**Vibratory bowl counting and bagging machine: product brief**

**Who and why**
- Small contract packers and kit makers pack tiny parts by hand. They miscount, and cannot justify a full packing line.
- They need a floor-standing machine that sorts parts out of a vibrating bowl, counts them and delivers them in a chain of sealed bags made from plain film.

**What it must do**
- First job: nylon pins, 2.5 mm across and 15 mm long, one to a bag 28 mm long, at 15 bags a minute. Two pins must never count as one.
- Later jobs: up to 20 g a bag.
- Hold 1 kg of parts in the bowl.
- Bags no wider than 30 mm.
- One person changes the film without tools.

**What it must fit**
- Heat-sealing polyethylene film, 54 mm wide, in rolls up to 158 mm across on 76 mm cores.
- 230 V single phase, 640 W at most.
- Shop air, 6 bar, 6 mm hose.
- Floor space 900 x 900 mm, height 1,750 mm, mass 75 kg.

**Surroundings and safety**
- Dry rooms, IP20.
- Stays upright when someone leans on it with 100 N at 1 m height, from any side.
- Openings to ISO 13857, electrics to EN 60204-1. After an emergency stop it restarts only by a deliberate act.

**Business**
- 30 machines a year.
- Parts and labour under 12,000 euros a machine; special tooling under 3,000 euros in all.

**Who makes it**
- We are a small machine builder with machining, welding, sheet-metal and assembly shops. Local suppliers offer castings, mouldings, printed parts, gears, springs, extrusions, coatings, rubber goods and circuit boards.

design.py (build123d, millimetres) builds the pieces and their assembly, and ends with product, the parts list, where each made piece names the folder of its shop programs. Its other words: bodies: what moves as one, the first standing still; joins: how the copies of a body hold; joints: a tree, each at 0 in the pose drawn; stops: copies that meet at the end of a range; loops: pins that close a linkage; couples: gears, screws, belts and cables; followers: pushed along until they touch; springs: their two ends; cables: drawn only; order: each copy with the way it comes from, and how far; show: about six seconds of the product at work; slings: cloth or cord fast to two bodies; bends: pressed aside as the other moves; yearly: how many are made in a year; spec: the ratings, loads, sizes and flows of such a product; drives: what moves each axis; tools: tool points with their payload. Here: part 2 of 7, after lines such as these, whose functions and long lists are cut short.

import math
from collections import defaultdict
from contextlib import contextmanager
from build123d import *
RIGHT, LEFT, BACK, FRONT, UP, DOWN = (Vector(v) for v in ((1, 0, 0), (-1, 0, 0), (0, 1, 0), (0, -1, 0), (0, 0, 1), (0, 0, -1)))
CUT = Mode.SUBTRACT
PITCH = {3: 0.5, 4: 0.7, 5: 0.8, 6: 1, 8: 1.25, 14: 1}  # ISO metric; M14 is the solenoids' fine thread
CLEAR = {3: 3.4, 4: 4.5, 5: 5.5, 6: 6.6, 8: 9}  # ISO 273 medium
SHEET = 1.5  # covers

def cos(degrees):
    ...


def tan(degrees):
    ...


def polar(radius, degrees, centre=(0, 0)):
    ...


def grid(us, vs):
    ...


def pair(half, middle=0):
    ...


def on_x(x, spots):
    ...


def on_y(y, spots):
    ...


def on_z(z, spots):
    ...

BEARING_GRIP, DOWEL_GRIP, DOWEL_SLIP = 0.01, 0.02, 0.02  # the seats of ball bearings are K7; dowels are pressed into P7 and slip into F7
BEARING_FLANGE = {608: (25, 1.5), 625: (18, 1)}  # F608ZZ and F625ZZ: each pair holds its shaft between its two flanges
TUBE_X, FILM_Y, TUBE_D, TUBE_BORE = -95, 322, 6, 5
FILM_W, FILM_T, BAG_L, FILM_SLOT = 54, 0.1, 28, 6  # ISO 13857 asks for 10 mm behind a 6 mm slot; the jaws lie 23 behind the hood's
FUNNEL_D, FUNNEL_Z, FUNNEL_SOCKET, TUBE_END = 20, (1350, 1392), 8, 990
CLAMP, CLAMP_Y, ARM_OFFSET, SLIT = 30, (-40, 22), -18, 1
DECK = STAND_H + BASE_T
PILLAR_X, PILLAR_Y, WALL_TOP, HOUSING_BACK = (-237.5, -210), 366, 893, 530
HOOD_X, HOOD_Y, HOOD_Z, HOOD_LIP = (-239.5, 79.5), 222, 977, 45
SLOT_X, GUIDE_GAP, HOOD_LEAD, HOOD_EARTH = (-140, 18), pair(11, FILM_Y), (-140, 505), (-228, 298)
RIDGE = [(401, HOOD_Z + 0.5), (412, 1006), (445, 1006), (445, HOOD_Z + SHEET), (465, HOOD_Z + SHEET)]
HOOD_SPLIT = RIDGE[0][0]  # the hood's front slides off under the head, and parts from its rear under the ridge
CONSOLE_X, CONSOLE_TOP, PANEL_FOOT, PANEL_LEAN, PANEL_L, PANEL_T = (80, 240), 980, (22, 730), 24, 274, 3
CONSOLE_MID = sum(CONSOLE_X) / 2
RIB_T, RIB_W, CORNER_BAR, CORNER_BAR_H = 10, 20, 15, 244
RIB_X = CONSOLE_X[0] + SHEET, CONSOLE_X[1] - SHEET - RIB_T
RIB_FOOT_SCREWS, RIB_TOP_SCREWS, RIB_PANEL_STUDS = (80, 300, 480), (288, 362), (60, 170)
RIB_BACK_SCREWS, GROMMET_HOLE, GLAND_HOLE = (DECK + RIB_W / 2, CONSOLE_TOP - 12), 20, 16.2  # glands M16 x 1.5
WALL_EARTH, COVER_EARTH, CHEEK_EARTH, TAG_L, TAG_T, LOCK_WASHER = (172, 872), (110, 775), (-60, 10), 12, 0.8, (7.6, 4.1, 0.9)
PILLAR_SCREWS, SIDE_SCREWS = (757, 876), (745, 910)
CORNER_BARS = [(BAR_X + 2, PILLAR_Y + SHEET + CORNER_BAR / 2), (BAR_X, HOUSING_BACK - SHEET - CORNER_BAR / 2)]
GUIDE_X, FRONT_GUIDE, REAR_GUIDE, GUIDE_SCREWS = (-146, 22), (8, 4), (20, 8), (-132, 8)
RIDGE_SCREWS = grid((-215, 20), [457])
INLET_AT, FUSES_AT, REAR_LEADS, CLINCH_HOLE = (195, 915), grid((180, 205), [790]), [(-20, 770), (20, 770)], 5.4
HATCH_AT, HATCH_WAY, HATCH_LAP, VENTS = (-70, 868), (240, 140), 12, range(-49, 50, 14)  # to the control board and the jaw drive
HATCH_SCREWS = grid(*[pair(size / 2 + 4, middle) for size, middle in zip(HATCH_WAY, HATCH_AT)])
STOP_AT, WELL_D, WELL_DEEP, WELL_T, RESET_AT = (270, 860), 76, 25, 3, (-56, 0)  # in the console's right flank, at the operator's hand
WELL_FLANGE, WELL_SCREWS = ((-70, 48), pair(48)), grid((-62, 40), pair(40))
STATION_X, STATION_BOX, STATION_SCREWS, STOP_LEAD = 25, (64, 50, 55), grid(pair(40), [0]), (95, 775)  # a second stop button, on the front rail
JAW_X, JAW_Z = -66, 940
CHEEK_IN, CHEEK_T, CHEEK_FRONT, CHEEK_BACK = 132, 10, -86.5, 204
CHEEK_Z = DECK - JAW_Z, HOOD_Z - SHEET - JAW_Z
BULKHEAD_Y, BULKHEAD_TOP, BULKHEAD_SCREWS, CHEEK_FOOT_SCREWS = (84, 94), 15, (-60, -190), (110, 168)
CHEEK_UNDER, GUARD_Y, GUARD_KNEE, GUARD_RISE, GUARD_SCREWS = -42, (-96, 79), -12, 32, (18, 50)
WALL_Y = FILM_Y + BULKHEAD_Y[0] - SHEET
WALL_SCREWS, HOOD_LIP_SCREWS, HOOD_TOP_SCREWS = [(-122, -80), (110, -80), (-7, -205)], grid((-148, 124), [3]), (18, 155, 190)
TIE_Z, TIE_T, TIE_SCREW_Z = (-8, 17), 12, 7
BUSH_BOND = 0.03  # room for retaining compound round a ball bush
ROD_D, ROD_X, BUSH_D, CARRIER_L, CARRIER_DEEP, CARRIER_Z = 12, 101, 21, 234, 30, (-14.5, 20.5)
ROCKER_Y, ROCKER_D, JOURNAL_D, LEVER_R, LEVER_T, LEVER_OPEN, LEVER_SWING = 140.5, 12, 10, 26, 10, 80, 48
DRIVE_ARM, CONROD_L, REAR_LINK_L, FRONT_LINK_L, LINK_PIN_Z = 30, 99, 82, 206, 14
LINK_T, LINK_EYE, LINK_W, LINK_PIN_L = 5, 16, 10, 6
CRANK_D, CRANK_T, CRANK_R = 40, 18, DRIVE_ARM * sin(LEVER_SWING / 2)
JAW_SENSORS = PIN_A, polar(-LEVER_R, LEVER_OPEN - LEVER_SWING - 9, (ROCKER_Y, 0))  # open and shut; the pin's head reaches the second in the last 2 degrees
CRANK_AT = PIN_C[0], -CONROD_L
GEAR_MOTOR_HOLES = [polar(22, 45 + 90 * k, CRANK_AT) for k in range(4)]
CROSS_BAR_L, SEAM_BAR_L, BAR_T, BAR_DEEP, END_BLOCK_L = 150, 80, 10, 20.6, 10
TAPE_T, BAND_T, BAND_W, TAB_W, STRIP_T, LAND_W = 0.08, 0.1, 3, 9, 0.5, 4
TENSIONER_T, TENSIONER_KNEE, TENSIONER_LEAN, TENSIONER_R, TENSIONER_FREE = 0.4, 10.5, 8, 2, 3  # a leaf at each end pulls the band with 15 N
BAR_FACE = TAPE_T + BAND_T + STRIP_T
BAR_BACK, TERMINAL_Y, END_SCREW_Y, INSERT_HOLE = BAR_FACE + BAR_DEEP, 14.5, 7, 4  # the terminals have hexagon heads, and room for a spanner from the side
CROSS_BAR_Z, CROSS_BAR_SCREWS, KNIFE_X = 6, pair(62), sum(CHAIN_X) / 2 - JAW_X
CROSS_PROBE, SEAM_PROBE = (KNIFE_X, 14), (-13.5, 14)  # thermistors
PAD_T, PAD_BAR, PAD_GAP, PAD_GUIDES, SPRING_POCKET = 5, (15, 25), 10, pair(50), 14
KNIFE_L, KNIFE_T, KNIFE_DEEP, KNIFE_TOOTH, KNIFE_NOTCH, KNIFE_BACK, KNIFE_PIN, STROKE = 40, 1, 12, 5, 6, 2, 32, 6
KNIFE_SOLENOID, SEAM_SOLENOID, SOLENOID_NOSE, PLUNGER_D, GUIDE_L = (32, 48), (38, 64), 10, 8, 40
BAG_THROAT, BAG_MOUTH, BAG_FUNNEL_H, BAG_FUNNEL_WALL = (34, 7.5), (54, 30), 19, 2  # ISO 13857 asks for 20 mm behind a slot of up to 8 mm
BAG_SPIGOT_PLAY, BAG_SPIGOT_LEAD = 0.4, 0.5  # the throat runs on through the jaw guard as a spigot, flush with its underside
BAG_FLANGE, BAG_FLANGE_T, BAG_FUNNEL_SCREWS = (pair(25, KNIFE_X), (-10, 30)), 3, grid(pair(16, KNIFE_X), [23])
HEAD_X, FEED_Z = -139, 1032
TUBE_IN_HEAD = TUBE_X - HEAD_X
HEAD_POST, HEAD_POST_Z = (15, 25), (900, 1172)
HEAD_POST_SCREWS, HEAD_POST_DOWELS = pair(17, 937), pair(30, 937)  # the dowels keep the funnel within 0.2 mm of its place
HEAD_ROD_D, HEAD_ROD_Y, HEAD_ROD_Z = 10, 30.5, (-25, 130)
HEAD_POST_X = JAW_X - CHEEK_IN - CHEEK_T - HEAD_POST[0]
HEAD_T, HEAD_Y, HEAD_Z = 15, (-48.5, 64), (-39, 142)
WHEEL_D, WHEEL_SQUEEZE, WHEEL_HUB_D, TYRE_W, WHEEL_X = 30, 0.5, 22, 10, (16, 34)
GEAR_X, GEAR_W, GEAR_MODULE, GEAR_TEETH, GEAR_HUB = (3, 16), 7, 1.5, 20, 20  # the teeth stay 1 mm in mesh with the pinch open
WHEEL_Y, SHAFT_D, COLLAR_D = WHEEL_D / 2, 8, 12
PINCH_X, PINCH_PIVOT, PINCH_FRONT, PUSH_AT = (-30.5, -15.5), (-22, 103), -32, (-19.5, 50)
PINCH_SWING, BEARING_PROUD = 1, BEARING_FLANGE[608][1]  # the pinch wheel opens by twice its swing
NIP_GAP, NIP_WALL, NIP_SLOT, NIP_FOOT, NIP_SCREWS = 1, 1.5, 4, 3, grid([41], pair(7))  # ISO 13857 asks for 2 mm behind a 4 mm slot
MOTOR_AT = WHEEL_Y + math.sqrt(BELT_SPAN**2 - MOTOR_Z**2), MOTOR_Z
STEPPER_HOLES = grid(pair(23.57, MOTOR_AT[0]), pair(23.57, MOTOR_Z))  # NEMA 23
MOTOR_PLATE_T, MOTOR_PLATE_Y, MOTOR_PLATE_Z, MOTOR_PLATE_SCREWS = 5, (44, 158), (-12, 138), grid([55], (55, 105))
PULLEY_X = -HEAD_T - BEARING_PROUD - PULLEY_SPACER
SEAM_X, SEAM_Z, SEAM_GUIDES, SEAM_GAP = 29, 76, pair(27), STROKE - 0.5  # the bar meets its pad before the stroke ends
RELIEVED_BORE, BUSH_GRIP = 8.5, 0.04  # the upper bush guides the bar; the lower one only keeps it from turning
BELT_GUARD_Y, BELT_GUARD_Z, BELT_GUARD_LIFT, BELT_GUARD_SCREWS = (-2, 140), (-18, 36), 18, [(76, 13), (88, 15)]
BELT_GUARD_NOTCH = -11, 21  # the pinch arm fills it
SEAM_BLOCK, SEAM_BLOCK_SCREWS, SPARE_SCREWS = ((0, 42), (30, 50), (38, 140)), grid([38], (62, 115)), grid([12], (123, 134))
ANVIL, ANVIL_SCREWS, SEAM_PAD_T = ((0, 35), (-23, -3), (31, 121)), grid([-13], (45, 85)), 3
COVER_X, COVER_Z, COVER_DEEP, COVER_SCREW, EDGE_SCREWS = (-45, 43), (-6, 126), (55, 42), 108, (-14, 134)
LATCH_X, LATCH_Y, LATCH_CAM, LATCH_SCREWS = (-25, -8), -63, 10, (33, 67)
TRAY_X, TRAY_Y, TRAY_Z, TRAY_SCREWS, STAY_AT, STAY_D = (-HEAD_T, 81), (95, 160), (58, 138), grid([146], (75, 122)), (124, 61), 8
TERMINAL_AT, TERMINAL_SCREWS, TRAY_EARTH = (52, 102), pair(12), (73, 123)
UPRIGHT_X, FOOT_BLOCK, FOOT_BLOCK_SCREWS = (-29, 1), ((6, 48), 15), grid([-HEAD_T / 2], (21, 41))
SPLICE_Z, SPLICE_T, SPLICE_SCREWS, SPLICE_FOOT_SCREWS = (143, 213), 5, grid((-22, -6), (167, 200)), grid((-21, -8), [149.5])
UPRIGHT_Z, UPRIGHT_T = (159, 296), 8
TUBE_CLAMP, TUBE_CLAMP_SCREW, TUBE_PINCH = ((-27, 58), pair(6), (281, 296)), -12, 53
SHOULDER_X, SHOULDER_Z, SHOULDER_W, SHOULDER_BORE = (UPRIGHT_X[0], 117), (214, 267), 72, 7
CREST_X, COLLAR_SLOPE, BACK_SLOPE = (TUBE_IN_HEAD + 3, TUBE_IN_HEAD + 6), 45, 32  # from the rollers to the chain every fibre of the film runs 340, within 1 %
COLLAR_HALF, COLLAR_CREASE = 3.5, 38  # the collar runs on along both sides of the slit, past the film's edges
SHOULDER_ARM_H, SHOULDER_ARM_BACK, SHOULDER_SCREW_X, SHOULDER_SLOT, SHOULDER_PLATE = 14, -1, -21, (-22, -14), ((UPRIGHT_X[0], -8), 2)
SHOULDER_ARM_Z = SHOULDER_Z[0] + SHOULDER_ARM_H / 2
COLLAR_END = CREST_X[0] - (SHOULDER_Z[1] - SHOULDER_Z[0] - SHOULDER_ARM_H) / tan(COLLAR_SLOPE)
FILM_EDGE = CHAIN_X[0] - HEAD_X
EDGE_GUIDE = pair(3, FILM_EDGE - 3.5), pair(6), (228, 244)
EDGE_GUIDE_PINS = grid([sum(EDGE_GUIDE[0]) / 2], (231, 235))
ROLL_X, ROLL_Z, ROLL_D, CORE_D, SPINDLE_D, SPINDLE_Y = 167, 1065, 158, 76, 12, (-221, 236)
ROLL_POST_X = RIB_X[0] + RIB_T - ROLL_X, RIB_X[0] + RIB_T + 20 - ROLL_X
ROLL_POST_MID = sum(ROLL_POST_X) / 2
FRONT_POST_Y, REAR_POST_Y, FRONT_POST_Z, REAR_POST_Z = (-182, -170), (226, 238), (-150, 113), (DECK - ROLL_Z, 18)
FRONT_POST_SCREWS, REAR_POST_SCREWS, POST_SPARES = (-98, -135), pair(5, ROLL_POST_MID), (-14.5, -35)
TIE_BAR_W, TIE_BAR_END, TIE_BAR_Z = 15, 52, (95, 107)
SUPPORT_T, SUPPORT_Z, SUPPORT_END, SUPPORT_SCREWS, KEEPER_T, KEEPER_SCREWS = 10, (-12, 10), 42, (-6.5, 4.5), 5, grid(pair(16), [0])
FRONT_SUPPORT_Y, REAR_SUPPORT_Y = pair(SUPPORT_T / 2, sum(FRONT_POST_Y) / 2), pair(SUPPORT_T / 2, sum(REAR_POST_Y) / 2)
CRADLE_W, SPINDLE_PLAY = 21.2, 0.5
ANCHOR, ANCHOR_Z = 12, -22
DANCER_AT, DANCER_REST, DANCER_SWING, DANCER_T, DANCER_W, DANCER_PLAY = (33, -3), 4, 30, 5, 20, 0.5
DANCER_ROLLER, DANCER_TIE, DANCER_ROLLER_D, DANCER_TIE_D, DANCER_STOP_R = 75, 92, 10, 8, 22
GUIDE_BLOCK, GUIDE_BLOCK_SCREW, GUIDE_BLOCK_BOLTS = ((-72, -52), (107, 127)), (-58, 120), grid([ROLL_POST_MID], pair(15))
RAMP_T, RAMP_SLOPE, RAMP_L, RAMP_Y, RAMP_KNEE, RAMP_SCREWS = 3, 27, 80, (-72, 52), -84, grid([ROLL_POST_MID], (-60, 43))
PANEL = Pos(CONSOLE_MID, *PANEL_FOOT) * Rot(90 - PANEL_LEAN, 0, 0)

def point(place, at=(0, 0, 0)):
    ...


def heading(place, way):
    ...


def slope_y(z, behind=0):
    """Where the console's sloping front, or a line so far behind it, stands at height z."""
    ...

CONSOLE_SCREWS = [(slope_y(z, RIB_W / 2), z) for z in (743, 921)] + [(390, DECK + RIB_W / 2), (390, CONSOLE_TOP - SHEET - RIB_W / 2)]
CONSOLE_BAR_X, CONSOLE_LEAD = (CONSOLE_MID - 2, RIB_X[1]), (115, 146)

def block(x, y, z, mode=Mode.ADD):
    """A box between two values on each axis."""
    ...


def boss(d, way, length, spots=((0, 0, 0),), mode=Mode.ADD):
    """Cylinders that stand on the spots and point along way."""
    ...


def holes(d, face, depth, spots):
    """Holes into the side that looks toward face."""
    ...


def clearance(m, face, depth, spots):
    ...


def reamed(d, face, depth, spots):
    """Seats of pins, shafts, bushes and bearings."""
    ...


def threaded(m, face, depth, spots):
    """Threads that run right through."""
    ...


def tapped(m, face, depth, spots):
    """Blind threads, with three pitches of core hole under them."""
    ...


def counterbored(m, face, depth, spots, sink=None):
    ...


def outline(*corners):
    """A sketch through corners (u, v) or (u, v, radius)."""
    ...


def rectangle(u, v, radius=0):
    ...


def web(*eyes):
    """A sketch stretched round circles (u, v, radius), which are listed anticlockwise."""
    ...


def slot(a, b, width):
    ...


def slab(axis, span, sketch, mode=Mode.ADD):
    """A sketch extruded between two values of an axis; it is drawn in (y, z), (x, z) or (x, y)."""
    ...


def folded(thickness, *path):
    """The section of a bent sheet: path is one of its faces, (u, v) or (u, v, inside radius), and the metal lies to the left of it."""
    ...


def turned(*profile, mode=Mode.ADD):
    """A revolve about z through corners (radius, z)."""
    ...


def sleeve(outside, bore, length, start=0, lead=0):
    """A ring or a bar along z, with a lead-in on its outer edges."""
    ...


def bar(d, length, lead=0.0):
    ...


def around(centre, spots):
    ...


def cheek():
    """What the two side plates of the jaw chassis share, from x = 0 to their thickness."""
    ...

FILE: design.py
def make_left_cheek():
    with BuildPart() as part:
        add(cheek())
        threaded(6, LEFT, CHEEK_T, [(0, HEAD_ROD_Y, z - JAW_Z) for z in HEAD_POST_SCREWS])
        reamed(6 - DOWEL_GRIP, LEFT, CHEEK_T, [(0, HEAD_ROD_Y, z - JAW_Z) for z in HEAD_POST_DOWELS])
        threaded(4, LEFT, CHEEK_T, on_x(0, [CHEEK_EARTH]))
    return part.part


def make_right_cheek():
    with BuildPart() as part:
        add(cheek())
        holes(32.2, LEFT, CHEEK_T, on_x(0, [CRANK_AT]))  # the gear motor's pilot
        clearance(5, LEFT, CHEEK_T, on_x(0, GEAR_MOTOR_HOLES))
        threaded(8, LEFT, CHEEK_T, on_x(0, JAW_SENSORS))  # M8 x 1
    return part.part


def make_bulkhead():
    right = [(CHEEK_IN, CHEEK_Z[0], 0), (CHEEK_IN, CHEEK_UNDER, 0), (ROD_X + 13, CHEEK_UNDER, 4), (ROD_X + 13, BULKHEAD_TOP, 2), (ROD_X - 13, BULKHEAD_TOP, 2), (ROD_X - 13, -30, 10)]
    middle = sum(BULKHEAD_Y) / 2
    with BuildPart() as part:
        slab("y", BULKHEAD_Y, outline(*right, *[(-x, z, r) for x, z, r in right[::-1]]))
        slab("y", BULKHEAD_Y, rectangle(pair(95), (-190, -70), 15), CUT)
        reamed(ROD_D, FRONT, CHEEK_T, on_y(BULKHEAD_Y[0], grid(pair(ROD_X), [0])))
        threaded(5, UP, BULKHEAD_TOP, on_z(BULKHEAD_TOP, grid(pair(ROD_X), [middle])))
        threaded(4, FRONT, CHEEK_T, on_y(BULKHEAD_Y[0], WALL_SCREWS))
        for face in (LEFT, RIGHT):
            tapped(5, face, 12, on_x(face.X * CHEEK_IN, grid([middle], BULKHEAD_SCREWS)))
    return part.part


TIE_FRONT = CHEEK_FRONT - TIE_T


def make_jaw_tie():
    with BuildPart() as part:
        block((-158, CHEEK_IN + CHEEK_T + 2), (TIE_FRONT, CHEEK_FRONT), TIE_Z)
        reamed(ROD_D, FRONT, TIE_T, on_y(TIE_FRONT, grid(pair(ROD_X), [0])))
        counterbored(5, FRONT, TIE_T, on_y(TIE_FRONT, grid(pair(CHEEK_IN + CHEEK_T / 2), [TIE_SCREW_Z])))
        threaded(4, FRONT, TIE_T, on_y(TIE_FRONT, HOOD_LIP_SCREWS))
    return part.part


JAW_GUARD_SCREWS = on_z(CHEEK_UNDER - SHEET, grid(pair(CHEEK_IN + CHEEK_T / 2), GUARD_SCREWS))


def bag_way(size, more=0):
    return rectangle(pair(size[0] / 2 + more, KNIFE_X), pair(size[1] / 2 + more), 3 + more)


def make_jaw_guard():  # shuts the jaws off from below
    with BuildPart() as part:
        slab("x", pair(CHEEK_IN + CHEEK_T), folded(SHEET, (GUARD_Y[1], CHEEK_UNDER), (GUARD_KNEE, CHEEK_UNDER), (GUARD_Y[0], CHEEK_UNDER + GUARD_RISE)))
        slab("z", (CHEEK_UNDER - SHEET, CHEEK_UNDER), bag_way(BAG_THROAT, BAG_FUNNEL_WALL + BAG_SPIGOT_PLAY), CUT)
        clearance(4, DOWN, SHEET, JAW_GUARD_SCREWS + on_z(CHEEK_UNDER - SHEET, BAG_FUNNEL_SCREWS))
    return part.part


def make_bag_funnel():  # leads filled bags, and a new film's end, out through the jaw guard
    with BuildPart() as part:
        slab("z", (0, BAG_FLANGE_T), rectangle(*BAG_FLANGE, 4))
        slab("z", (-SHEET, 0), bag_way(BAG_THROAT, BAG_FUNNEL_WALL))
        chamfer(part.edges().group_by(Axis.Z)[0], BAG_SPIGOT_LEAD)
        for more, mode in ((BAG_FUNNEL_WALL, Mode.ADD), (0, CUT)):
            loft([bag_way(BAG_THROAT, more), Pos(0, 0, BAG_FUNNEL_H) * bag_way(BAG_MOUTH, more)], mode=mode)
        slab("z", (-SHEET, 0), bag_way(BAG_THROAT), CUT)
        clearance(4, UP, BAG_FLANGE_T, on_z(BAG_FLANGE_T, BAG_FUNNEL_SCREWS))
    return part.part


def make_corner_bar():
    half = CORNER_BAR / 2
    with BuildPart() as part:
        block(pair(half), pair(half), (0, CORNER_BAR_H))
        tapped(5, DOWN, 12, [(0, 0, 0)])
        threaded(4, FRONT, CORNER_BAR, [(0, -half, z - DECK) for z in PILLAR_SCREWS])
        threaded(4, LEFT, CORNER_BAR, [(-half, 0, z - DECK) for z in SIDE_SCREWS])
    return part.part


RIB_TOP, RIB_BACK = CONSOLE_TOP - SHEET, HOUSING_BACK - SHEET
FRONT_POST_BOLTS = [(FILM_Y + sum(FRONT_POST_Y) / 2, ROLL_Z + z) for z in FRONT_POST_SCREWS]


def console_rib(top):
    window = [(slope_y(DECK + RIB_W, RIB_W), DECK + RIB_W, 12), (RIB_BACK - 8, DECK + RIB_W, 12), (RIB_BACK - 8, RIB_TOP - RIB_W, 12), (165, RIB_TOP - RIB_W, 8), (165, 905, 8), (slope_y(905, RIB_W), 905, 8)]
    with BuildPart() as part:
        slab("x", (0, RIB_T), console_flank(RIB_BACK, top))
        slab("x", (0, RIB_T), outline(*window), CUT)
        threaded(4, LEFT, RIB_T, on_x(0, CONSOLE_SCREWS))
        threaded(5, LEFT, RIB_T, on_x(0, FRONT_POST_BOLTS[:1]))
        tapped(5, DOWN, 12, on_z(DECK, grid([RIB_T / 2], RIB_FOOT_SCREWS)))
        tapped(4, BACK, 9, on_y(RIB_BACK, grid([RIB_T / 2], RIB_BACK_SCREWS)))
        clearance(3, heading(PANEL, UP), RIB_W, [(RIB_T / 2, *tuple(point(PANEL, (0, v, -PANEL_T)))[1:]) for v in RIB_PANEL_STUDS])
    return part.part


def make_left_rib():
    with BuildPart() as part:
        add(console_rib(RIB_TOP))
        threaded(5, LEFT, RIB_T, on_x(0, FRONT_POST_BOLTS[1:]))
        tapped(4, UP, 9, on_z(RIB_TOP, grid([RIB_T / 2], RIB_TOP_SCREWS)))
    return part.part


def make_right_rib():  # ends under the cover's bend
    return console_rib(RIB_TOP - 2)


CONSOLE_BAR_BOLT = FRONT_POST_BOLTS[0]

def make_console_bar():  # carries the front edge of the console's top
    y, z = CONSOLE_BAR_BOLT
    with BuildPart() as part:
        block(CONSOLE_BAR_X, pair(6, y), (RIB_TOP - 20, RIB_TOP))
        counterbored(5, LEFT, CONSOLE_BAR_X[1] - CONSOLE_BAR_X[0], [(CONSOLE_BAR_X[0], y, z)], 18)
        tapped(4, UP, 9, [(CONSOLE_MID + 6, y, RIB_TOP)])
    return part.part


def make_front_wall():
    back = WALL_Y + SHEET
    with BuildPart() as part:
        slab("z", (DECK, WALL_TOP), folded(SHEET, (CONSOLE_X[0] - 0.5, back), (PILLAR_X[1] - SHEET, back), (PILLAR_X[1] - SHEET, PILLAR_Y + SHEET + 0.5)))
        clearance(4, BACK, SHEET, [(JAW_X + x, back, JAW_Z + z) for x, z in WALL_SCREWS])
    return part.part


def make_left_cover():
    with BuildPart() as part:
        slab("z", (DECK, DECK + CORNER_BAR_H), folded(SHEET, (PILLAR_X[0], RIB_BACK - 0.5), (PILLAR_X[0], PILLAR_Y), (PILLAR_X[1], PILLAR_Y)))
        clearance(4, FRONT, SHEET, on_y(PILLAR_Y, grid([CORNER_BARS[0][0]], PILLAR_SCREWS)))
        clearance(4, LEFT, SHEET, on_x(PILLAR_X[0], grid([CORNER_BARS[1][1]], SIDE_SCREWS)))
    return part.part


REAR_WALL_SCREWS = grid([CORNER_BARS[1][0]], PILLAR_SCREWS) + grid([x + RIB_T / 2 for x in RIB_X], RIB_BACK_SCREWS)
INLET_SCREWS = grid(pair(20, INLET_AT[0]), [INLET_AT[1]])


def hatch_outline(lap, radius):
    return rectangle(*[pair(size / 2 + lap, middle) for size, middle in zip(HATCH_WAY, HATCH_AT)], radius)


def make_rear_wall():
    span = RIB_BACK, HOUSING_BACK
    with BuildPart() as part:
        slab("y", span, rectangle((PILLAR_X[0], CONSOLE_X[1] - SHEET - 0.5), (DECK, HOOD_Z - SHEET - 0.5), 2))
        clearance(4, BACK, SHEET, on_y(HOUSING_BACK, REAR_WALL_SCREWS + [WALL_EARTH]))
        slab("y", span, rectangle(pair(13.75, INLET_AT[0]), pair(23.75, INLET_AT[1]), 1), CUT)  # IEC 60320 C14 with switch and fuse
        clearance(3, BACK, SHEET, on_y(HOUSING_BACK, INLET_SCREWS))
        holes(12.3, BACK, SHEET, on_y(HOUSING_BACK, FUSES_AT))
        holes(GROMMET_HOLE, BACK, SHEET, on_y(HOUSING_BACK, REAR_LEADS[:1]))
        holes(GLAND_HOLE, BACK, SHEET, on_y(HOUSING_BACK, REAR_LEADS[1:]))
        slab("y", span, hatch_outline(0, 15), CUT)
        holes(CLINCH_HOLE, BACK, SHEET, on_y(HOUSING_BACK, HATCH_SCREWS))
    return part.part


def make_hatch():
    span, (middle, z) = (HOUSING_BACK, HOUSING_BACK + SHEET), HATCH_AT
    with BuildPart() as part:
        slab("y", span, hatch_outline(HATCH_LAP, 6))
        clearance(4, FRONT, SHEET, on_y(HOUSING_BACK, HATCH_SCREWS))
        for x in VENTS:
            slab("y", span, slot(*grid([middle + x], pair(30, z)), 4), CUT)
    return part.part


HOOD_SCREWS, REAR_HOOD_SCREWS = (around((JAW_X, FILM_Y), grid(pair(CHEEK_IN + CHEEK_T / 2), row)) for row in (HOOD_TOP_SCREWS[:1], HOOD_TOP_SCREWS[1:]))
POST_X, POST_SPAN = (HEAD_POST_X, HEAD_POST_X + HEAD_POST[0]), pair(HEAD_POST[1] / 2 + 0.5, FILM_Y + HEAD_ROD_Y)
FRONT_GUIDE_SCREWS = grid(GUIDE_SCREWS, [GUIDE_GAP[0] - FRONT_GUIDE[0] / 2])
REAR_GUIDE_SCREWS = grid(GUIDE_SCREWS, [GUIDE_GAP[1] + REAR_GUIDE[0] / 2])


def make_hood():
    (left, right), low, top, bend = HOOD_X, HOOD_Z - HOOD_LIP, (HOOD_Z - SHEET, HOOD_Z), 2 * SHEET + 0.5
    with BuildPart() as part:
        slab("x", (left + bend, right), folded(SHEET, (HOOD_SPLIT, HOOD_Z), (HOOD_Y, HOOD_Z), (HOOD_Y, low)))
        slab("y", (HOOD_Y + bend, HOOD_SPLIT), folded(SHEET, (left + 20, HOOD_Z), (left, HOOD_Z), (left, low)))
        slab("z", top, rectangle(SLOT_X, pair(FILM_SLOT / 2, FILM_Y), 2), CUT)
        block((POST_X[0] - 0.5, POST_X[1] + 0.5), (POST_SPAN[0], HOOD_SPLIT), top, CUT)  # open behind the head post
        clearance(4, UP, SHEET, on_z(HOOD_Z, HOOD_SCREWS + [HOOD_EARTH]))
        clearance(3, UP, SHEET, on_z(HOOD_Z, FRONT_GUIDE_SCREWS + REAR_GUIDE_SCREWS))
        clearance(4, FRONT, SHEET, [(JAW_X + x, HOOD_Y, JAW_Z + z) for x, z in HOOD_LIP_SCREWS])
    return part.part


def make_rear_hood():
    (left, right), front = HOOD_X, HOOD_SPLIT + 0.5
    with BuildPart() as part:
        slab("y", (front, HOUSING_BACK), folded(SHEET, (right, HOOD_Z), (left, HOOD_Z), (left, HOOD_Z - HOOD_LIP)))
        block(POST_X, (POST_SPAN[1], front), (HOOD_Z - SHEET, HOOD_Z))  # fills the hood's notch
        holes(GROMMET_HOLE, UP, SHEET, on_z(HOOD_Z, [HOOD_LEAD]))
        clearance(4, UP, SHEET, on_z(HOOD_Z, REAR_HOOD_SCREWS + RIDGE_SCREWS))
    return part.part


def make_hood_ridge():
    with BuildPart() as part:
        slab("x", (HOOD_X[0] + 4, HOOD_X[1]), folded(SHEET, *RIDGE[::-1]))
        clearance(4, UP, SHEET, on_z(HOOD_Z + SHEET, RIDGE_SCREWS))
    return part.part


def film_guide(size):
    with BuildPart() as part:
        block(GUIDE_X, pair(size[0] / 2), (0, size[1]))
        threaded(3, UP, size[1], on_z(size[1], grid(GUIDE_SCREWS, [0])))
    return part.part


def make_front_film_guide():
    return film_guide(FRONT_GUIDE)


def make_rear_film_guide():
    return film_guide(REAR_GUIDE)


def console_flank(back, top):
    return outline((slope_y(DECK), DECK), (back, DECK), (back, top), (slope_y(top), top))


def make_console_side():
    with BuildPart() as part:
        slab("x", (CONSOLE_X[0], RIB_X[0]), console_flank(WALL_Y + SHEET, RIB_TOP))
        clearance(4, LEFT, SHEET, on_x(CONSOLE_X[0], CONSOLE_SCREWS))
        holes(GROMMET_HOLE, LEFT, SHEET, on_x(CONSOLE_X[0], [STOP_LEAD]))
    return part.part


CONSOLE_TOP_SCREWS = grid([RIB_X[0] + RIB_T / 2], RIB_TOP_SCREWS) + [(CONSOLE_MID + 6, CONSOLE_BAR_BOLT[0])]


def make_console_cover():
    (left, right), front = CONSOLE_X, slope_y(CONSOLE_TOP)
    with BuildPart() as part:
        slab("y", (front, HOUSING_BACK), folded(SHEET, (right, DECK), (right, CONSOLE_TOP), (left, CONSOLE_TOP)))
        slab("x", (right - SHEET, right), console_flank(HOUSING_BACK, CONSOLE_TOP - 8))
        block((ROLL_X + ROLL_POST_X[0] - 0.5, CONSOLE_LEAD[0] + 3), (front, FILM_Y + FRONT_POST_Y[1] + 0.5), (RIB_TOP, CONSOLE_TOP), CUT)  # for the roll post and its lead
        clearance(4, UP, SHEET, on_z(CONSOLE_TOP, CONSOLE_TOP_SCREWS))
        clearance(4, RIGHT, SHEET, on_x(right, CONSOLE_SCREWS + [COVER_EARTH]))
        for d, spots in ((WELL_D + 2 * WELL_T + 1, [(0, 0)]), (14, [RESET_AT]), (CLINCH_HOLE, WELL_SCREWS)):
            holes(d, RIGHT, SHEET, on_x(right, around(STOP_AT, spots)))
    return part.part


def make_stop_well():  # the stop button's head stands 14 proud of the console, with room for fingers all round
    with BuildPart() as part:
        slab("z", (0, WELL_T), rectangle(*WELL_FLANGE, 8))
        boss(WELL_D + 2 * WELL_T, DOWN, WELL_DEEP + WELL_T)
        holes(WELL_D, UP, WELL_DEEP + WELL_T, [(0, 0, WELL_T)])
        holes(22.3, UP, WELL_T, [(0, 0, -WELL_DEEP)])
        holes(7.3, UP, WELL_T, on_z(WELL_T, [RESET_AT]))
        clearance(4, UP, WELL_T, on_z(WELL_T, WELL_SCREWS))
    return part.part


# ======== Cross jaws


def carrier():
    """A jaw carrier about its middle: seats for two ball bushes, and threads for the link pins."""
    with BuildPart() as part:
        block(pair(CARRIER_L / 2), pair(CARRIER_DEEP / 2), CARRIER_Z)
        reamed(BUSH_D + BUSH_BOND, FRONT, CARRIER_DEEP, on_y(-CARRIER_DEEP / 2, grid(pair(ROD_X), [0])))
        for face in (LEFT, RIGHT):
            tapped(5, face, 11, [(face.X * CARRIER_L / 2, 0, LINK_PIN_Z)])
    return part.part


def make_front_carrier():
    spots = on_y(CARRIER_DEEP / 2, grid(PAD_GUIDES, [0]))
    with BuildPart() as part:
        add(carrier())
        reamed(12, BACK, CARRIER_DEEP, spots)
        holes(14.5, BACK, SPRING_POCKET, spots)
    return part.part


KNIFE_PIN_Y = KNIFE_PIN - BAR_BACK - CARRIER_DEEP / 2


def make_rear_carrier():  # fitted upside down
    back = CARRIER_DEEP / 2
    with BuildPart() as part:
        add(carrier())
        clearance(4, BACK, CARRIER_DEEP, on_y(back, grid(CROSS_BAR_SCREWS, pair(CROSS_BAR_Z))))
        holes(14 - PITCH[14], BACK, CARRIER_DEEP, [(-KNIFE_X, back, 0)])
        holes(14, BACK, SOLENOID_NOSE + 2, [(-KNIFE_X, back, 0)])  # M14 x 1
        holes(6.5, DOWN, -CARRIER_Z[0], [(-KNIFE_X, KNIFE_PIN_Y, CARRIER_Z[0])])  # the way to the knife's screw
    return part.part


BAR_SECTION = [(BAR_FACE, -BAR_T / 2), (BAR_BACK, -BAR_T / 2), (BAR_BACK, BAR_T / 2), (BAR_FACE + BAR_T - LAND_W, BAR_T / 2), (BAR_FACE, LAND_W - BAR_T / 2)]


def seal_bar(length, probe):
    with BuildPart() as part:
        slab("x", pair(length / 2), outline(*BAR_SECTION))
        for face in (LEFT, RIGHT):
            tapped(3, face, 7, [(face.X * length / 2, END_SCREW_Y, 0)])
        threaded(3, UP, BAR_T, on_z(BAR_T / 2, [probe]))
    return part.part


def make_cross_bar():
    with BuildPart() as part:
        add(seal_bar(CROSS_BAR_L, CROSS_PROBE))
        tapped(4, BACK, 12, on_y(BAR_BACK, grid(CROSS_BAR_SCREWS, [0])))
    return part.part


def make_seam_bar():
    with BuildPart() as part:
        add(seal_bar(SEAM_BAR_L, SEAM_PROBE))
        tapped(6, BACK, 13, on_y(BAR_BACK, grid(SEAM_GUIDES, [0])))
    return part.part


def make_end_block():  # stands clear of the band
    with BuildPart() as part:
        block((0, END_BLOCK_L), (2, BAR_BACK), pair(BAR_T / 2))
        reamed(INSERT_HOLE, RIGHT, END_BLOCK_L, [(END_BLOCK_L, TERMINAL_Y, 0)])
        counterbored(3, RIGHT, END_BLOCK_L, [(END_BLOCK_L, END_SCREW_Y, 0)])
    return part.part


def tensioner_path(out):
    """From the root of a band spring over its knee to its tip, so far out from its inner face."""
    tip = TAPE_T + BAND_T + TENSIONER_T
    reach = END_BLOCK_L + (TENSIONER_KNEE - tip) * tan(TENSIONER_LEAN) + out * tan(45 + TENSIONER_LEAN / 2)
    return [(END_BLOCK_L + out, TERMINAL_Y + 4), (END_BLOCK_L + out, TENSIONER_KNEE + out * tan(TENSIONER_LEAN / 2), TENSIONER_R - out / 4), (reach, tip - out, TENSIONER_R + out)]


def make_band_spring():
    path = tensioner_path(0)
    with BuildPart() as part:
        slab("z", pair(TAB_W / 2), folded(TENSIONER_T, *path, (END_BLOCK_L - 3, path[-1][1])))
        clearance(3, LEFT, TENSIONER_T, [(END_BLOCK_L, TERMINAL_Y, 0)])
    return part.part


def strip(length, thickness, width=LAND_W):
    with BuildPart() as part:
        block(pair(length / 2), (0, thickness), pair(width / 2))
    return part.part


def make_cross_strip():  # the strips are of filled silicone, 0.8 W/m K, so that the bar chills the seam
    return strip(CROSS_BAR_L, STRIP_T)


def make_seam_strip():
    return strip(SEAM_BAR_L, STRIP_T)


def make_cross_pad():
    return strip(CROSS_BAR_L, PAD_T)


def make_seam_pad():
    return strip(SEAM_BAR_L, SEAM_PAD_T, BAR_T)


def make_pad_bar():
    with BuildPart() as part:
        block(pair(CROSS_BAR_L / 2), (0, PAD_BAR[0]), pair(PAD_BAR[1] / 2))
        threaded(6, FRONT, PAD_BAR[0], on_y(0, grid(PAD_GUIDES, [0])))
    return part.part


KNIFE_TANG, KNIFE_BEVEL, KNIFE_LAND = 10, 20, 0.5


def make_knife():
    half, root = KNIFE_L / 2, 2.5
    flank = [(KNIFE_LAND, KNIFE_NOTCH), (KNIFE_LAND, root), (KNIFE_TOOTH / 2 - KNIFE_LAND, 0)]  # the notches stop 2 short of the film, and leave ties 1 wide
    teeth = [(-half + k * KNIFE_TOOTH + x, y) for k in range(KNIFE_L // KNIFE_TOOTH) for x, y in flank + [(KNIFE_TOOTH - x, y) for x, y in flank[::-1]]]
    tail = KNIFE_PIN - KNIFE_BACK + 4
    back = [(half, KNIFE_NOTCH), (half, KNIFE_DEEP, 1), (KNIFE_TANG / 2, KNIFE_DEEP, 3), (KNIFE_TANG / 2, tail, 2)]
    with BuildPart() as part:
        slab("z", pair(KNIFE_T / 2), outline(*teeth, *back, *[(-c[0], *c[1:]) for c in back[::-1]]))
        slab("x", pair(half), outline((0, -KNIFE_T / 2), (KNIFE_T / tan(KNIFE_BEVEL), KNIFE_T / 2), (0, KNIFE_T / 2)), CUT)
        holes(3.2, UP, KNIFE_T, [(0, KNIFE_PIN - KNIFE_BACK, KNIFE_T / 2)])
    return part.part


def link(length):
    ends = [(0, 0), (length, 0)]
    with BuildPart() as part:
        boss(LINK_EYE, UP, LINK_T, on_z(0, ends))
        block((0, length), pair(LINK_W / 2), (0, LINK_T))
        fillet([e for e in part.edges().filter_by(Axis.Z) if abs(abs(e.center().Y) - LINK_W / 2) < 0.01], 6)
        reamed(10, DOWN, LINK_T, on_z(0, ends))
    return part.part


def make_front_link():
    return link(FRONT_LINK_L)


def make_rear_link():
    return link(REAR_LINK_L)


def make_conrod():
    return link(CONROD_L)


LEVER_HUB, LEVER_PIN_X, FLANGE_T = 13, CARRIER_L / 2 - LEVER_T / 2, 3


def make_lever():
    eyes = [(LEVER_R, 0), (-LEVER_R, 0), polar(DRIVE_ARM, LEVER_SWING / 2 - LEVER_OPEN)]
    with BuildPart() as part:
        slab("z", pair(LEVER_T / 2), web((*eyes[0], 8), (0, 0, LEVER_HUB), (*eyes[1], 8), (*eyes[2], 8)))
        reamed(ROCKER_D, UP, LEVER_T, [(0, 0, LEVER_T / 2)])
        threaded(5, UP, LEVER_T, on_z(LEVER_T / 2, eyes))
        reamed(4 - DOWEL_GRIP, BACK, 3 * LEVER_HUB + 5, [(0, LEVER_HUB, 0)])
    return part.part


def make_rocker_shaft():
    r, journal, shoulder, end = ROCKER_D / 2 - 0.01, JOURNAL_D / 2 - 0.02, CHEEK_IN - FLANGE_T - 0.2, CHEEK_IN + CHEEK_T - 1
    half = [(r, shoulder - 0.5), (r - 0.5, shoulder), (journal, shoulder), (journal, end - 0.5), (journal - 0.5, end), (0, end)]
    with BuildPart() as part:
        turned(*[(x, -z) for x, z in half[::-1]], *half)
        reamed(4 - DOWEL_GRIP, BACK, ROCKER_D, on_y(ROCKER_D / 2, grid([0], pair(LEVER_PIN_X))))
    return part.part


CRANK_SET = 11


def make_crank():
    with BuildPart() as part:
        sleeve(CRANK_D, 12, CRANK_T, lead=0.5)
        threaded(5, DOWN, CRANK_T, [(CRANK_R, 0, 0)])
        threaded(5, LEFT, CRANK_D / 2, [(-CRANK_D / 2, 0, CRANK_SET)])
    return part.part


# ======== Sealing head

HEAD_RODS = grid([HEAD_ROD_Y], HEAD_ROD_Z)
HEAD_ROD_L = HEAD_X - HEAD_POST_X


def make_head_post():
    wide, deep = HEAD_POST
    with BuildPart() as part:
        block((0, wide), pair(deep / 2), [z - FEED_Z for z in HEAD_POST_Z])
        reamed(HEAD_ROD_D, LEFT, wide, on_x(0, grid([0], HEAD_ROD_Z)))
        threaded(5, BACK, deep / 2, on_y(deep / 2, grid([wide / 2], HEAD_ROD_Z)))
        counterbored(6, LEFT, wide, [(0, 0, z - FEED_Z) for z in HEAD_POST_SCREWS])
        reamed(6 + DOWEL_SLIP, LEFT, wide, [(0, 0, z - FEED_Z) for z in HEAD_POST_DOWELS])
    return part.part


def make_head_rod():
    return bar(HEAD_ROD_D - 0.02, HEAD_ROD_L, 0.5)


def make_head_plate():
    middle, (low, high) = -HEAD_T / 2, HEAD_Z
    with BuildPart() as part:
        slab("x", (-HEAD_T, 0), rectangle(HEAD_Y, HEAD_Z, 1.5))
        reamed(HEAD_ROD_D, RIGHT, HEAD_T, on_x(0, HEAD_RODS))
        reamed(22 - BEARING_GRIP, RIGHT, HEAD_T, [(0, WHEEL_Y, 0)])  # two F608 bearings
        holes(BEARING_FLANGE[608][0] + 2 * PINCH_SWING + 2, RIGHT, HEAD_T, [(0, -WHEEL_Y - PINCH_SWING, 0)])  # the pinch shaft and its bearing's flange swing in it
        threaded(4, RIGHT, HEAD_T, on_x(0, NIP_SCREWS))
        threaded(6, RIGHT, HEAD_T, on_x(0, [PINCH_PIVOT]))
        threaded(5, RIGHT, HEAD_T, on_x(0, ANVIL_SCREWS + MOTOR_PLATE_SCREWS))
        clearance(5, RIGHT, HEAD_T, on_x(0, SEAM_BLOCK_SCREWS))
        threaded(5, UP, high - HEAD_ROD_Z[1], [(middle, HEAD_ROD_Y, high)])
        threaded(5, DOWN, HEAD_ROD_Z[0] - low, [(middle, HEAD_ROD_Y, low)])
        tapped(5, UP, 12, on_z(high, FOOT_BLOCK_SCREWS))
        tapped(4, FRONT, 10, on_y(HEAD_Y[0], grid([middle], (COVER_SCREW, *LATCH_SCREWS))))
        tapped(5, FRONT, 10, on_y(HEAD_Y[0], grid([middle], EDGE_SCREWS)))
    return part.part


def make_pinch_arm():
    thickness, (y, z) = PINCH_X[1] - PINCH_X[0], PINCH_PIVOT
    with BuildPart() as part:
        slab("x", PINCH_X, outline((PINCH_FRONT, -15, 14), (0, -15, 14), (0, 14, 10), (y + 10, 35, 10), (y + 10, z + 10, 9), (PINCH_FRONT, z + 10, 9)))
        reamed(22 - BEARING_GRIP, LEFT, thickness, [(PINCH_X[0], -WHEEL_Y, 0)])  # two F608 bearings
        reamed(12, LEFT, thickness, on_x(PINCH_X[0], [PINCH_PIVOT]))
        tapped(4, FRONT, 14, on_y(PINCH_FRONT, [PUSH_AT]))
    return part.part


CLIP_GROOVE = 6, 0.8  # DIN 6799
PINCH_FACES = PINCH_X[0] - BEARING_PROUD, PINCH_X[1] + BEARING_PROUD


def feed_shaft(start, collar):
    r, end = SHAFT_D / 2, WHEEL_X[1]
    with BuildPart() as part:
        turned((0, start), (r - 0.5, start), (r, start + 0.5), (r, collar), (COLLAR_D / 2, collar), (COLLAR_D / 2, GEAR_X[0]), (r - 0.01, GEAR_X[0]), (r - 0.01, end - 0.5), (r - 0.5, end), (0, end))
    return part.part


def make_feed_shaft():
    return feed_shaft(PULLEY_X - 16, BEARING_PROUD)


def make_pinch_shaft():
    with BuildPart() as part:
        add(feed_shaft(PINCH_FACES[0] - 4, PINCH_FACES[1]))
        slab("z", (PINCH_FACES[0] - CLIP_GROOVE[1], PINCH_FACES[0]), rectangle(pair(SHAFT_D), pair(SHAFT_D)), CUT)
        boss(CLIP_GROOVE[0], DOWN, CLIP_GROOVE[1], [(0, 0, PINCH_FACES[0])])
    return part.part


GEAR_BACKLASH, GEAR_SET, WHEEL_SET = 0.2, 10, 4


def gear_outline(teeth):
    """Involute teeth of 20 degrees, with a tooth on +x."""
    pitch = GEAR_MODULE * teeth / 2
    base, root, tip = pitch * cos(20), pitch - 1.25 * GEAR_MODULE, pitch + GEAR_MODULE

    def half(r):
        angle = math.acos(min(base / r, 1))
        return math.degrees((math.pi / 2 - GEAR_BACKLASH / GEAR_MODULE) / teeth + tan(20) - math.radians(20) - math.tan(angle) + angle)

    with BuildSketch() as sketch:
        with BuildLine():
            for k in range(teeth):
                at, step = 360 * k / teeth, 360 / teeth
                for side in (-1, 1):
                    ThreePointArc(*[polar(r, at + side * half(r)) for r in (base, pitch, tip)])
                    Line(polar(root, at + side * (half(base) + 0.5)), polar(base, at + side * half(base)))
                Line(polar(tip, at - half(tip)), polar(tip, at + half(tip)))
                Line(polar(root, at + half(base) + 0.5), polar(root, at + step - half(base) - 0.5))
        make_face()
    return sketch.sketch


def make_feed_gear():
    with BuildPart() as part:
        slab("z", (0, GEAR_W), gear_outline(GEAR_TEETH))
        boss(GEAR_HUB, UP, GEAR_X[1] - GEAR_X[0])
        reamed(SHAFT_D, DOWN, GEAR_X[1], [(0, 0, 0)])
        threaded(4, RIGHT, GEAR_HUB / 2, [(GEAR_HUB / 2, 0, GEAR_SET)])
    return part.part


WHEEL_L = WHEEL_X[1] - WHEEL_X[0]


def make_wheel_hub():
    with BuildPart() as part:
        sleeve(WHEEL_HUB_D, SHAFT_D, WHEEL_L, lead=0.5)
        threaded(4, RIGHT, WHEEL_HUB_D / 2, [(WHEEL_HUB_D / 2, 0, WHEEL_SET)])
    return part.part


def make_tyre():
    with BuildPart() as part:
        sleeve(WHEEL_D + 2 * WHEEL_SQUEEZE, WHEEL_HUB_D + 0.1, TYRE_W)
    return part.part


def make_nip_guard():  # shuts in both gears and both tyres; the film passes through its slot
    rooms = (GEAR_MODULE * (GEAR_TEETH / 2 + 1), GEAR_X[0] + GEAR_W), (WHEEL_D / 2 + WHEEL_SQUEEZE, WHEEL_X[1])
    with BuildPart() as part:
        slab("x", (0, NIP_FOOT), rectangle((WHEEL_Y, NIP_SCREWS[0][0] + 6), pair(NIP_SCREWS[1][1] + 6), 4))
        for more, mode in ((NIP_GAP + NIP_WALL, Mode.ADD), (NIP_GAP, CUT)):
            for r, length in rooms:
                boss(2 * (r + more), RIGHT, length + more, [(0, WHEEL_Y, 0)], mode)
                boss(2 * (r + more + PINCH_SWING), RIGHT, length + more, [(0, -WHEEL_Y - PINCH_SWING, 0)], mode)
        slab("z", pair(WHEEL_D), rectangle((FILM_EDGE - 3, TUBE_IN_HEAD), pair(NIP_SLOT / 2), 1.5), CUT)
        clearance(4, RIGHT, NIP_FOOT, on_x(NIP_FOOT, NIP_SCREWS))
    return part.part


def make_motor_plate():
    span, (front, back), (low, high) = (-HEAD_T - MOTOR_PLATE_T, -HEAD_T), MOTOR_PLATE_Y, MOTOR_PLATE_Z
    with BuildPart() as part:
        slab("x", span, outline((front, low, 3), (back, low, 3), (back, high, 3), (front + 22, high, 3), (front, high - 20, 3)))
        holes(38.3, RIGHT, MOTOR_PLATE_T, on_x(-HEAD_T, [MOTOR_AT]))  # NEMA 23 pilot
        clearance(5, RIGHT, MOTOR_PLATE_T, on_x(-HEAD_T, STEPPER_HOLES))
        clearance(4, RIGHT, MOTOR_PLATE_T, on_x(-HEAD_T, [STAY_AT]))
        threaded(4, RIGHT, MOTOR_PLATE_T, on_x(-HEAD_T, TRAY_SCREWS + BELT_GUARD_SCREWS))
        for y, z in MOTOR_PLATE_SCREWS:
            slab("x", span, slot((y - 2, z), (y + 2, z), CLEAR[5]), CUT)  # to tension the belt
    return part.part


BELT_GUARD_X = -HEAD_T - MOTOR_PLATE_T - BELT_GUARD_LIFT - SHEET


def make_belt_guard():  # a box, which the head plate and the motor plate close
    (front, back), (low, high), bend = BELT_GUARD_Y, BELT_GUARD_Z, 2 * SHEET + 0.5
    with BuildPart() as part:
        slab("y", (front + bend, back - bend), folded(SHEET, (PULLEY_X, high), (BELT_GUARD_X, high), (BELT_GUARD_X, low), (PULLEY_X, low)))
        slab("z", (low + bend, high - bend), folded(SHEET, (PULLEY_X, back), (BELT_GUARD_X, back), (BELT_GUARD_X, front), (PULLEY_X, front)))
        slab("y", (front, front + SHEET), rectangle((PINCH_X[0] - 0.5, 0), BELT_GUARD_NOTCH, 2), CUT)
        clearance(4, LEFT, SHEET, on_x(BELT_GUARD_X, BELT_GUARD_SCREWS))
    return part.part

def make_terminal_tray():
    (left, right), (front, back), (low, high) = TRAY_X, TRAY_Y, TRAY_Z
    with BuildPart() as part:
        slab("z", TRAY_Z, folded(SHEET, (right, front), (right, back), (left, back), (left, back - 24)))
        slab("x", (right - SHEET, right), outline((front, high), (front, -4, 3), (front + 30, -22, 3), (back - 6, -22, 3), (back - 6, high)))
        clearance(4, RIGHT, SHEET, on_x(right, [STAY_AT]))
        clearance(4, LEFT, SHEET, on_x(left, TRAY_SCREWS))
        clearance(3, BACK, SHEET, [(TERMINAL_AT[0] + x, back, TERMINAL_AT[1]) for x in TERMINAL_SCREWS])
        clearance(4, BACK, SHEET, on_y(back, [TRAY_EARTH]))
    return part.part


def make_tray_stay():
    length = TRAY_X[1] - SHEET - TRAY_X[0]
    with BuildPart() as part:
        boss(STAY_D, UP, length)
        for face, z in ((DOWN, 0), (UP, length)):
            tapped(4, face, 10, [(0, 0, z)])
    return part.part


def make_seam_block():
    deep = SEAM_BLOCK[1][1] - SEAM_BLOCK[1][0]
    with BuildPart() as part:
        block(*SEAM_BLOCK)
        reamed(12, FRONT, deep, [(SEAM_X, SEAM_BLOCK[1][0], SEAM_Z + z) for z in SEAM_GUIDES])
        threaded(14, FRONT, deep, [(SEAM_X, SEAM_BLOCK[1][0], SEAM_Z)])
        threaded(4, FRONT, deep, on_y(SEAM_BLOCK[1][0], SPARE_SCREWS))
        tapped(5, LEFT, 12, on_x(0, SEAM_BLOCK_SCREWS))
    return part.part


def make_relieved_bush():
    with BuildPart() as part:
        sleeve(12 + BUSH_GRIP, RELIEVED_BORE, SEAM_BLOCK[1][1] - SEAM_BLOCK[1][0], lead=0.5)
    return part.part


def make_anvil():
    with BuildPart() as part:
        block(*ANVIL)
        counterbored(5, RIGHT, ANVIL[0][1], on_x(ANVIL[0][1], ANVIL_SCREWS))
    return part.part


COVER_FRONT = HEAD_Y[0] - SHEET


def make_head_cover():
    (left, right), (low, high), bend = COVER_X, COVER_Z, 2 * SHEET + 0.5
    with BuildPart() as part:
        slab("z", (low, high - bend), folded(SHEET, (left, COVER_FRONT + COVER_DEEP[0]), (left, COVER_FRONT), (right, COVER_FRONT), (right, COVER_FRONT + COVER_DEEP[1])))
        for span in ((left + bend, -HEAD_T - 1), (1, right - bend)):
            slab("x", span, folded(SHEET, (COVER_FRONT + COVER_DEEP[1], high), (COVER_FRONT, high), (COVER_FRONT, high - 20)))
        clearance(4, FRONT, SHEET, on_y(COVER_FRONT, grid([-HEAD_T / 2], (COVER_SCREW, *LATCH_SCREWS))))
        holes(10, FRONT, SHEET, on_y(COVER_FRONT, [PUSH_AT]))
    return part.part


# ======== Former

UPRIGHT_Y = FOOT_BLOCK[0][0]
TUBE_CLAMP_Z = sum(TUBE_CLAMP[2]) / 2


def make_foot_block():
    top = HEAD_Z[1] + FOOT_BLOCK[1]
    with BuildPart() as part:
        block(UPRIGHT_X, FOOT_BLOCK[0], (HEAD_Z[1], top))
        clearance(5, UP, FOOT_BLOCK[1], on_z(top, FOOT_BLOCK_SCREWS))
        tapped(4, FRONT, 8, on_y(UPRIGHT_Y, SPLICE_FOOT_SCREWS))
    return part.part


def make_splice_plate():
    with BuildPart() as part:
        slab("y", (UPRIGHT_Y - SPLICE_T, UPRIGHT_Y), rectangle(UPRIGHT_X, SPLICE_Z, 1))
        clearance(4, BACK, SPLICE_T, on_y(UPRIGHT_Y, SPLICE_SCREWS + SPLICE_FOOT_SCREWS))
    return part.part


def make_upright():
    with BuildPart() as part:
        block(UPRIGHT_X, (UPRIGHT_Y, UPRIGHT_Y + UPRIGHT_T), UPRIGHT_Z)
        threaded(4, FRONT, UPRIGHT_T, on_y(UPRIGHT_Y, SPLICE_SCREWS))
        threaded(5, FRONT, UPRIGHT_T, on_y(UPRIGHT_Y, [(TUBE_CLAMP_SCREW, TUBE_CLAMP_Z), (SHOULDER_SCREW_X, SHOULDER_ARM_Z)]))
    return part.part


def make_tube_clamp():
    x, y, z = TUBE_CLAMP
    with BuildPart() as part:
        block(x, y, z)
        slab("y", y, slot(*grid(pair(9, TUBE_CLAMP_SCREW), [TUBE_CLAMP_Z]), CLEAR[5]), CUT)
        reamed(TUBE_D, UP, z[1] - z[0], [(TUBE_IN_HEAD, 0, z[1])])
        block((TUBE_IN_HEAD, x[1]), pair(SLIT / 2), z, CUT)
        threaded(4, FRONT, 2 * y[1], [(TUBE_PINCH, y[0], TUBE_CLAMP_Z)])
        clearance(4, FRONT, y[1], [(TUBE_PINCH, y[0], TUBE_CLAMP_Z)])
    return part.part


def make_fill_tube():
    with BuildPart() as part:
        sleeve(TUBE_D, TUBE_BORE, FUNNEL_Z[0] + FUNNEL_SOCKET - TUBE_END)
    return part.part


def make_funnel():
    r, high, socket = FUNNEL_D / 2, FUNNEL_Z[1] - FUNNEL_Z[0], TUBE_D / 2 + 0.05
    with BuildPart() as part:
        turned((socket, 0), (r - 0.5, 0), (r, 0.5), (r, high), (r - 1, high), (TUBE_BORE / 2, high - 16), (TUBE_BORE / 2, FUNNEL_SOCKET), (socket, FUNNEL_SOCKET))
    return part.part


def shoulder_top(x):
    """The height of the shoulder's back, crest or collar."""
    return SHOULDER_Z[1] - max((x - CREST_X[1]) * tan(BACK_SLOPE), (CREST_X[0] - x) * tan(COLLAR_SLOPE), 0)


WING_SPREAD = (SHOULDER_W / 2 - COLLAR_HALF) / (SHOULDER_X[1] - COLLAR_CREASE)


def shoulder_half(x):
    return COLLAR_HALF + max(x - COLLAR_CREASE, 0) * WING_SPREAD


SHOULDER_SIDE = [*grid(SHOULDER_X, SHOULDER_Z[:1]), *[(x, shoulder_top(x), r) for x, r in ((SHOULDER_X[1], 0), (CREST_X[1], 3), (CREST_X[0], 2), (COLLAR_END, 0))], (SHOULDER_X[0], shoulder_top(COLLAR_END))]
SHOULDER_EDGE = [(x, shoulder_half(x), r) for x, r in ((SHOULDER_X[0], 0), (COLLAR_CREASE, 10), (SHOULDER_X[1], 0))]
SHOULDER_PLAN = [(x, -y, r) for x, y, r in SHOULDER_EDGE] + SHOULDER_EDGE[::-1]


def shoulder_slot():
    return slot(*grid(SHOULDER_SLOT, [SHOULDER_ARM_Z]), CLEAR[5])


def make_shoulder():
    with BuildPart() as part:
        slab("y", pair(SHOULDER_W), outline(*SHOULDER_SIDE))
        slab("z", pair(SHOULDER_W, SHOULDER_Z[1]), outline(*SHOULDER_PLAN), Mode.INTERSECT)
        holes(SHOULDER_BORE, DOWN, SHOULDER_Z[1] - SHOULDER_Z[0], [(TUBE_IN_HEAD, 0, SHOULDER_Z[0])])
        block((SHOULDER_X[0], COLLAR_END), (SHOULDER_ARM_BACK, COLLAR_HALF), SHOULDER_Z, CUT)  # only the front cheek runs on as the arm
        block((COLLAR_END, TUBE_IN_HEAD), pair(SLIT / 2), SHOULDER_Z, CUT)  # both plies run down in it, over their whole width
        slab("y", pair(COLLAR_HALF), shoulder_slot(), CUT)
        reamed(2 - DOWEL_GRIP, FRONT, 2 * COLLAR_HALF, on_y(-COLLAR_HALF, EDGE_GUIDE_PINS))
    return part.part


def make_shoulder_plate():
    x, thick = SHOULDER_PLATE
    span = -COLLAR_HALF - thick, -COLLAR_HALF
    with BuildPart() as part:
        slab("y", span, rectangle(x, pair(SHOULDER_ARM_H / 2, SHOULDER_ARM_Z), 1))
        slab("y", span, shoulder_slot(), CUT)
    return part.part


EDGE_GUIDE_FORK = pair(COLLAR_HALF + 0.1), (EDGE_GUIDE[2][0], shoulder_top(EDGE_GUIDE[0][1]) + 0.2)


def make_edge_guide():  # it straddles the collar, and both edges of the film run against it
    x, y, z = EDGE_GUIDE
    with BuildPart() as part:
        block(x, y, z)
        block(x, *EDGE_GUIDE_FORK, CUT)
        reamed(2 + DOWEL_SLIP, FRONT, y[1] - y[0], on_y(y[0], EDGE_GUIDE_PINS))
    return part.part


# ======== Unwind

TIE_BAR_MID = sum(TIE_BAR_Z) / 2


def roll_post(span, z):
    (left, right), (foot, top) = ROLL_POST_X, z
    with BuildPart() as part:
        slab("y", span, outline((left, foot), (right, foot), (right, top - 5), (right - 5, top), (left + 5, top), (left, top - 5)))
        clearance(4, LEFT, right - left, on_x(left, grid([sum(span) / 2], SUPPORT_SCREWS)))
    return part.part


def make_front_roll_post():
    with BuildPart() as part:
        add(roll_post(FRONT_POST_Y, FRONT_POST_Z))
        counterbored(6, FRONT, FRONT_POST_Y[1] - FRONT_POST_Y[0], [(ROLL_POST_MID, FRONT_POST_Y[0], TIE_BAR_MID)])
        counterbored(5, RIGHT, 20, on_x(ROLL_POST_X[1], grid([sum(FRONT_POST_Y) / 2], FRONT_POST_SCREWS)), 8)
        tapped(4, LEFT, 10, on_x(ROLL_POST_X[0], grid([sum(FRONT_POST_Y) / 2], POST_SPARES)))
    return part.part


def make_rear_roll_post():
    with BuildPart() as part:
        add(roll_post(REAR_POST_Y, REAR_POST_Z))
        tapped(5, DOWN, 12, on_z(REAR_POST_Z[0], grid(REAR_POST_SCREWS, [sum(REAR_POST_Y) / 2])))
        clearance(5, BACK, REAR_POST_Y[1] - REAR_POST_Y[0], [(ROLL_POST_MID, REAR_POST_Y[1], ANCHOR_Z)])
    return part.part


def make_tie_bar():
    with BuildPart() as part:
        block(pair(TIE_BAR_W / 2, ROLL_POST_MID), (FRONT_POST_Y[1], TIE_BAR_END), TIE_BAR_Z)
        tapped(6, FRONT, 16, [(ROLL_POST_MID, FRONT_POST_Y[1], TIE_BAR_MID)])
        clearance(4, UP, TIE_BAR_Z[1] - TIE_BAR_Z[0], on_z(TIE_BAR_Z[1], RAMP_SCREWS + GUIDE_BLOCK_BOLTS))
    return part.part


DANCER_STOP = polar(DANCER_STOP_R, DANCER_REST - 90, DANCER_AT)
JOINT_BOX_X = -22


def support_arm(span, *lug):
    (low, high), left, notch = SUPPORT_Z, ROLL_POST_X[1], 7.5
    with BuildPart() as part:
        slab("y", span, outline((left, low), *lug, (SUPPORT_END, high - 4), (SUPPORT_END - 4, high), (notch, high), (notch, -notch, 7), (-notch, -notch, 7), (-notch, high), (left, high)))
        clearance(5, FRONT, SUPPORT_T, on_y(span[0], KEEPER_SCREWS))
        threaded(6, FRONT, SUPPORT_T, on_y(span[0], [DANCER_AT]))
        tapped(4, LEFT, 11, on_x(left, grid([sum(span) / 2], SUPPORT_SCREWS)))
    return part.part


def make_front_support():
    with BuildPart() as part:
        add(support_arm(FRONT_SUPPORT_Y, (SUPPORT_END, SUPPORT_Z[0], 3)))
        tapped(3, DOWN, 6, [(JOINT_BOX_X - 6, sum(FRONT_SUPPORT_Y) / 2, SUPPORT_Z[0])])
    return part.part


def make_rear_support():
    with BuildPart() as part:
        add(support_arm(REAR_SUPPORT_Y, (18, SUPPORT_Z[0], 5), (26, -33, 5), (SUPPORT_END, -33, 3)))
        threaded(5, BACK, SUPPORT_T, on_y(REAR_SUPPORT_Y[1], [DANCER_STOP]))
    return part.part


def make_bearing_plate():
    rise = (CRADLE_W - BEARING[6801][1]) / 2
    with BuildPart() as part:
        slab("y", (0, KEEPER_T), web((-16, 0, 7), (0, 0, 13.5), (16, 0, 7), (0, 0, 13.5)))
        slab("y", (0, KEEPER_T), slot((0, rise), (0, CRADLE_W), CRADLE_W), CUT)  # an open cradle for a 6801 bearing
        threaded(5, FRONT, KEEPER_T, on_y(0, KEEPER_SCREWS))
    return part.part
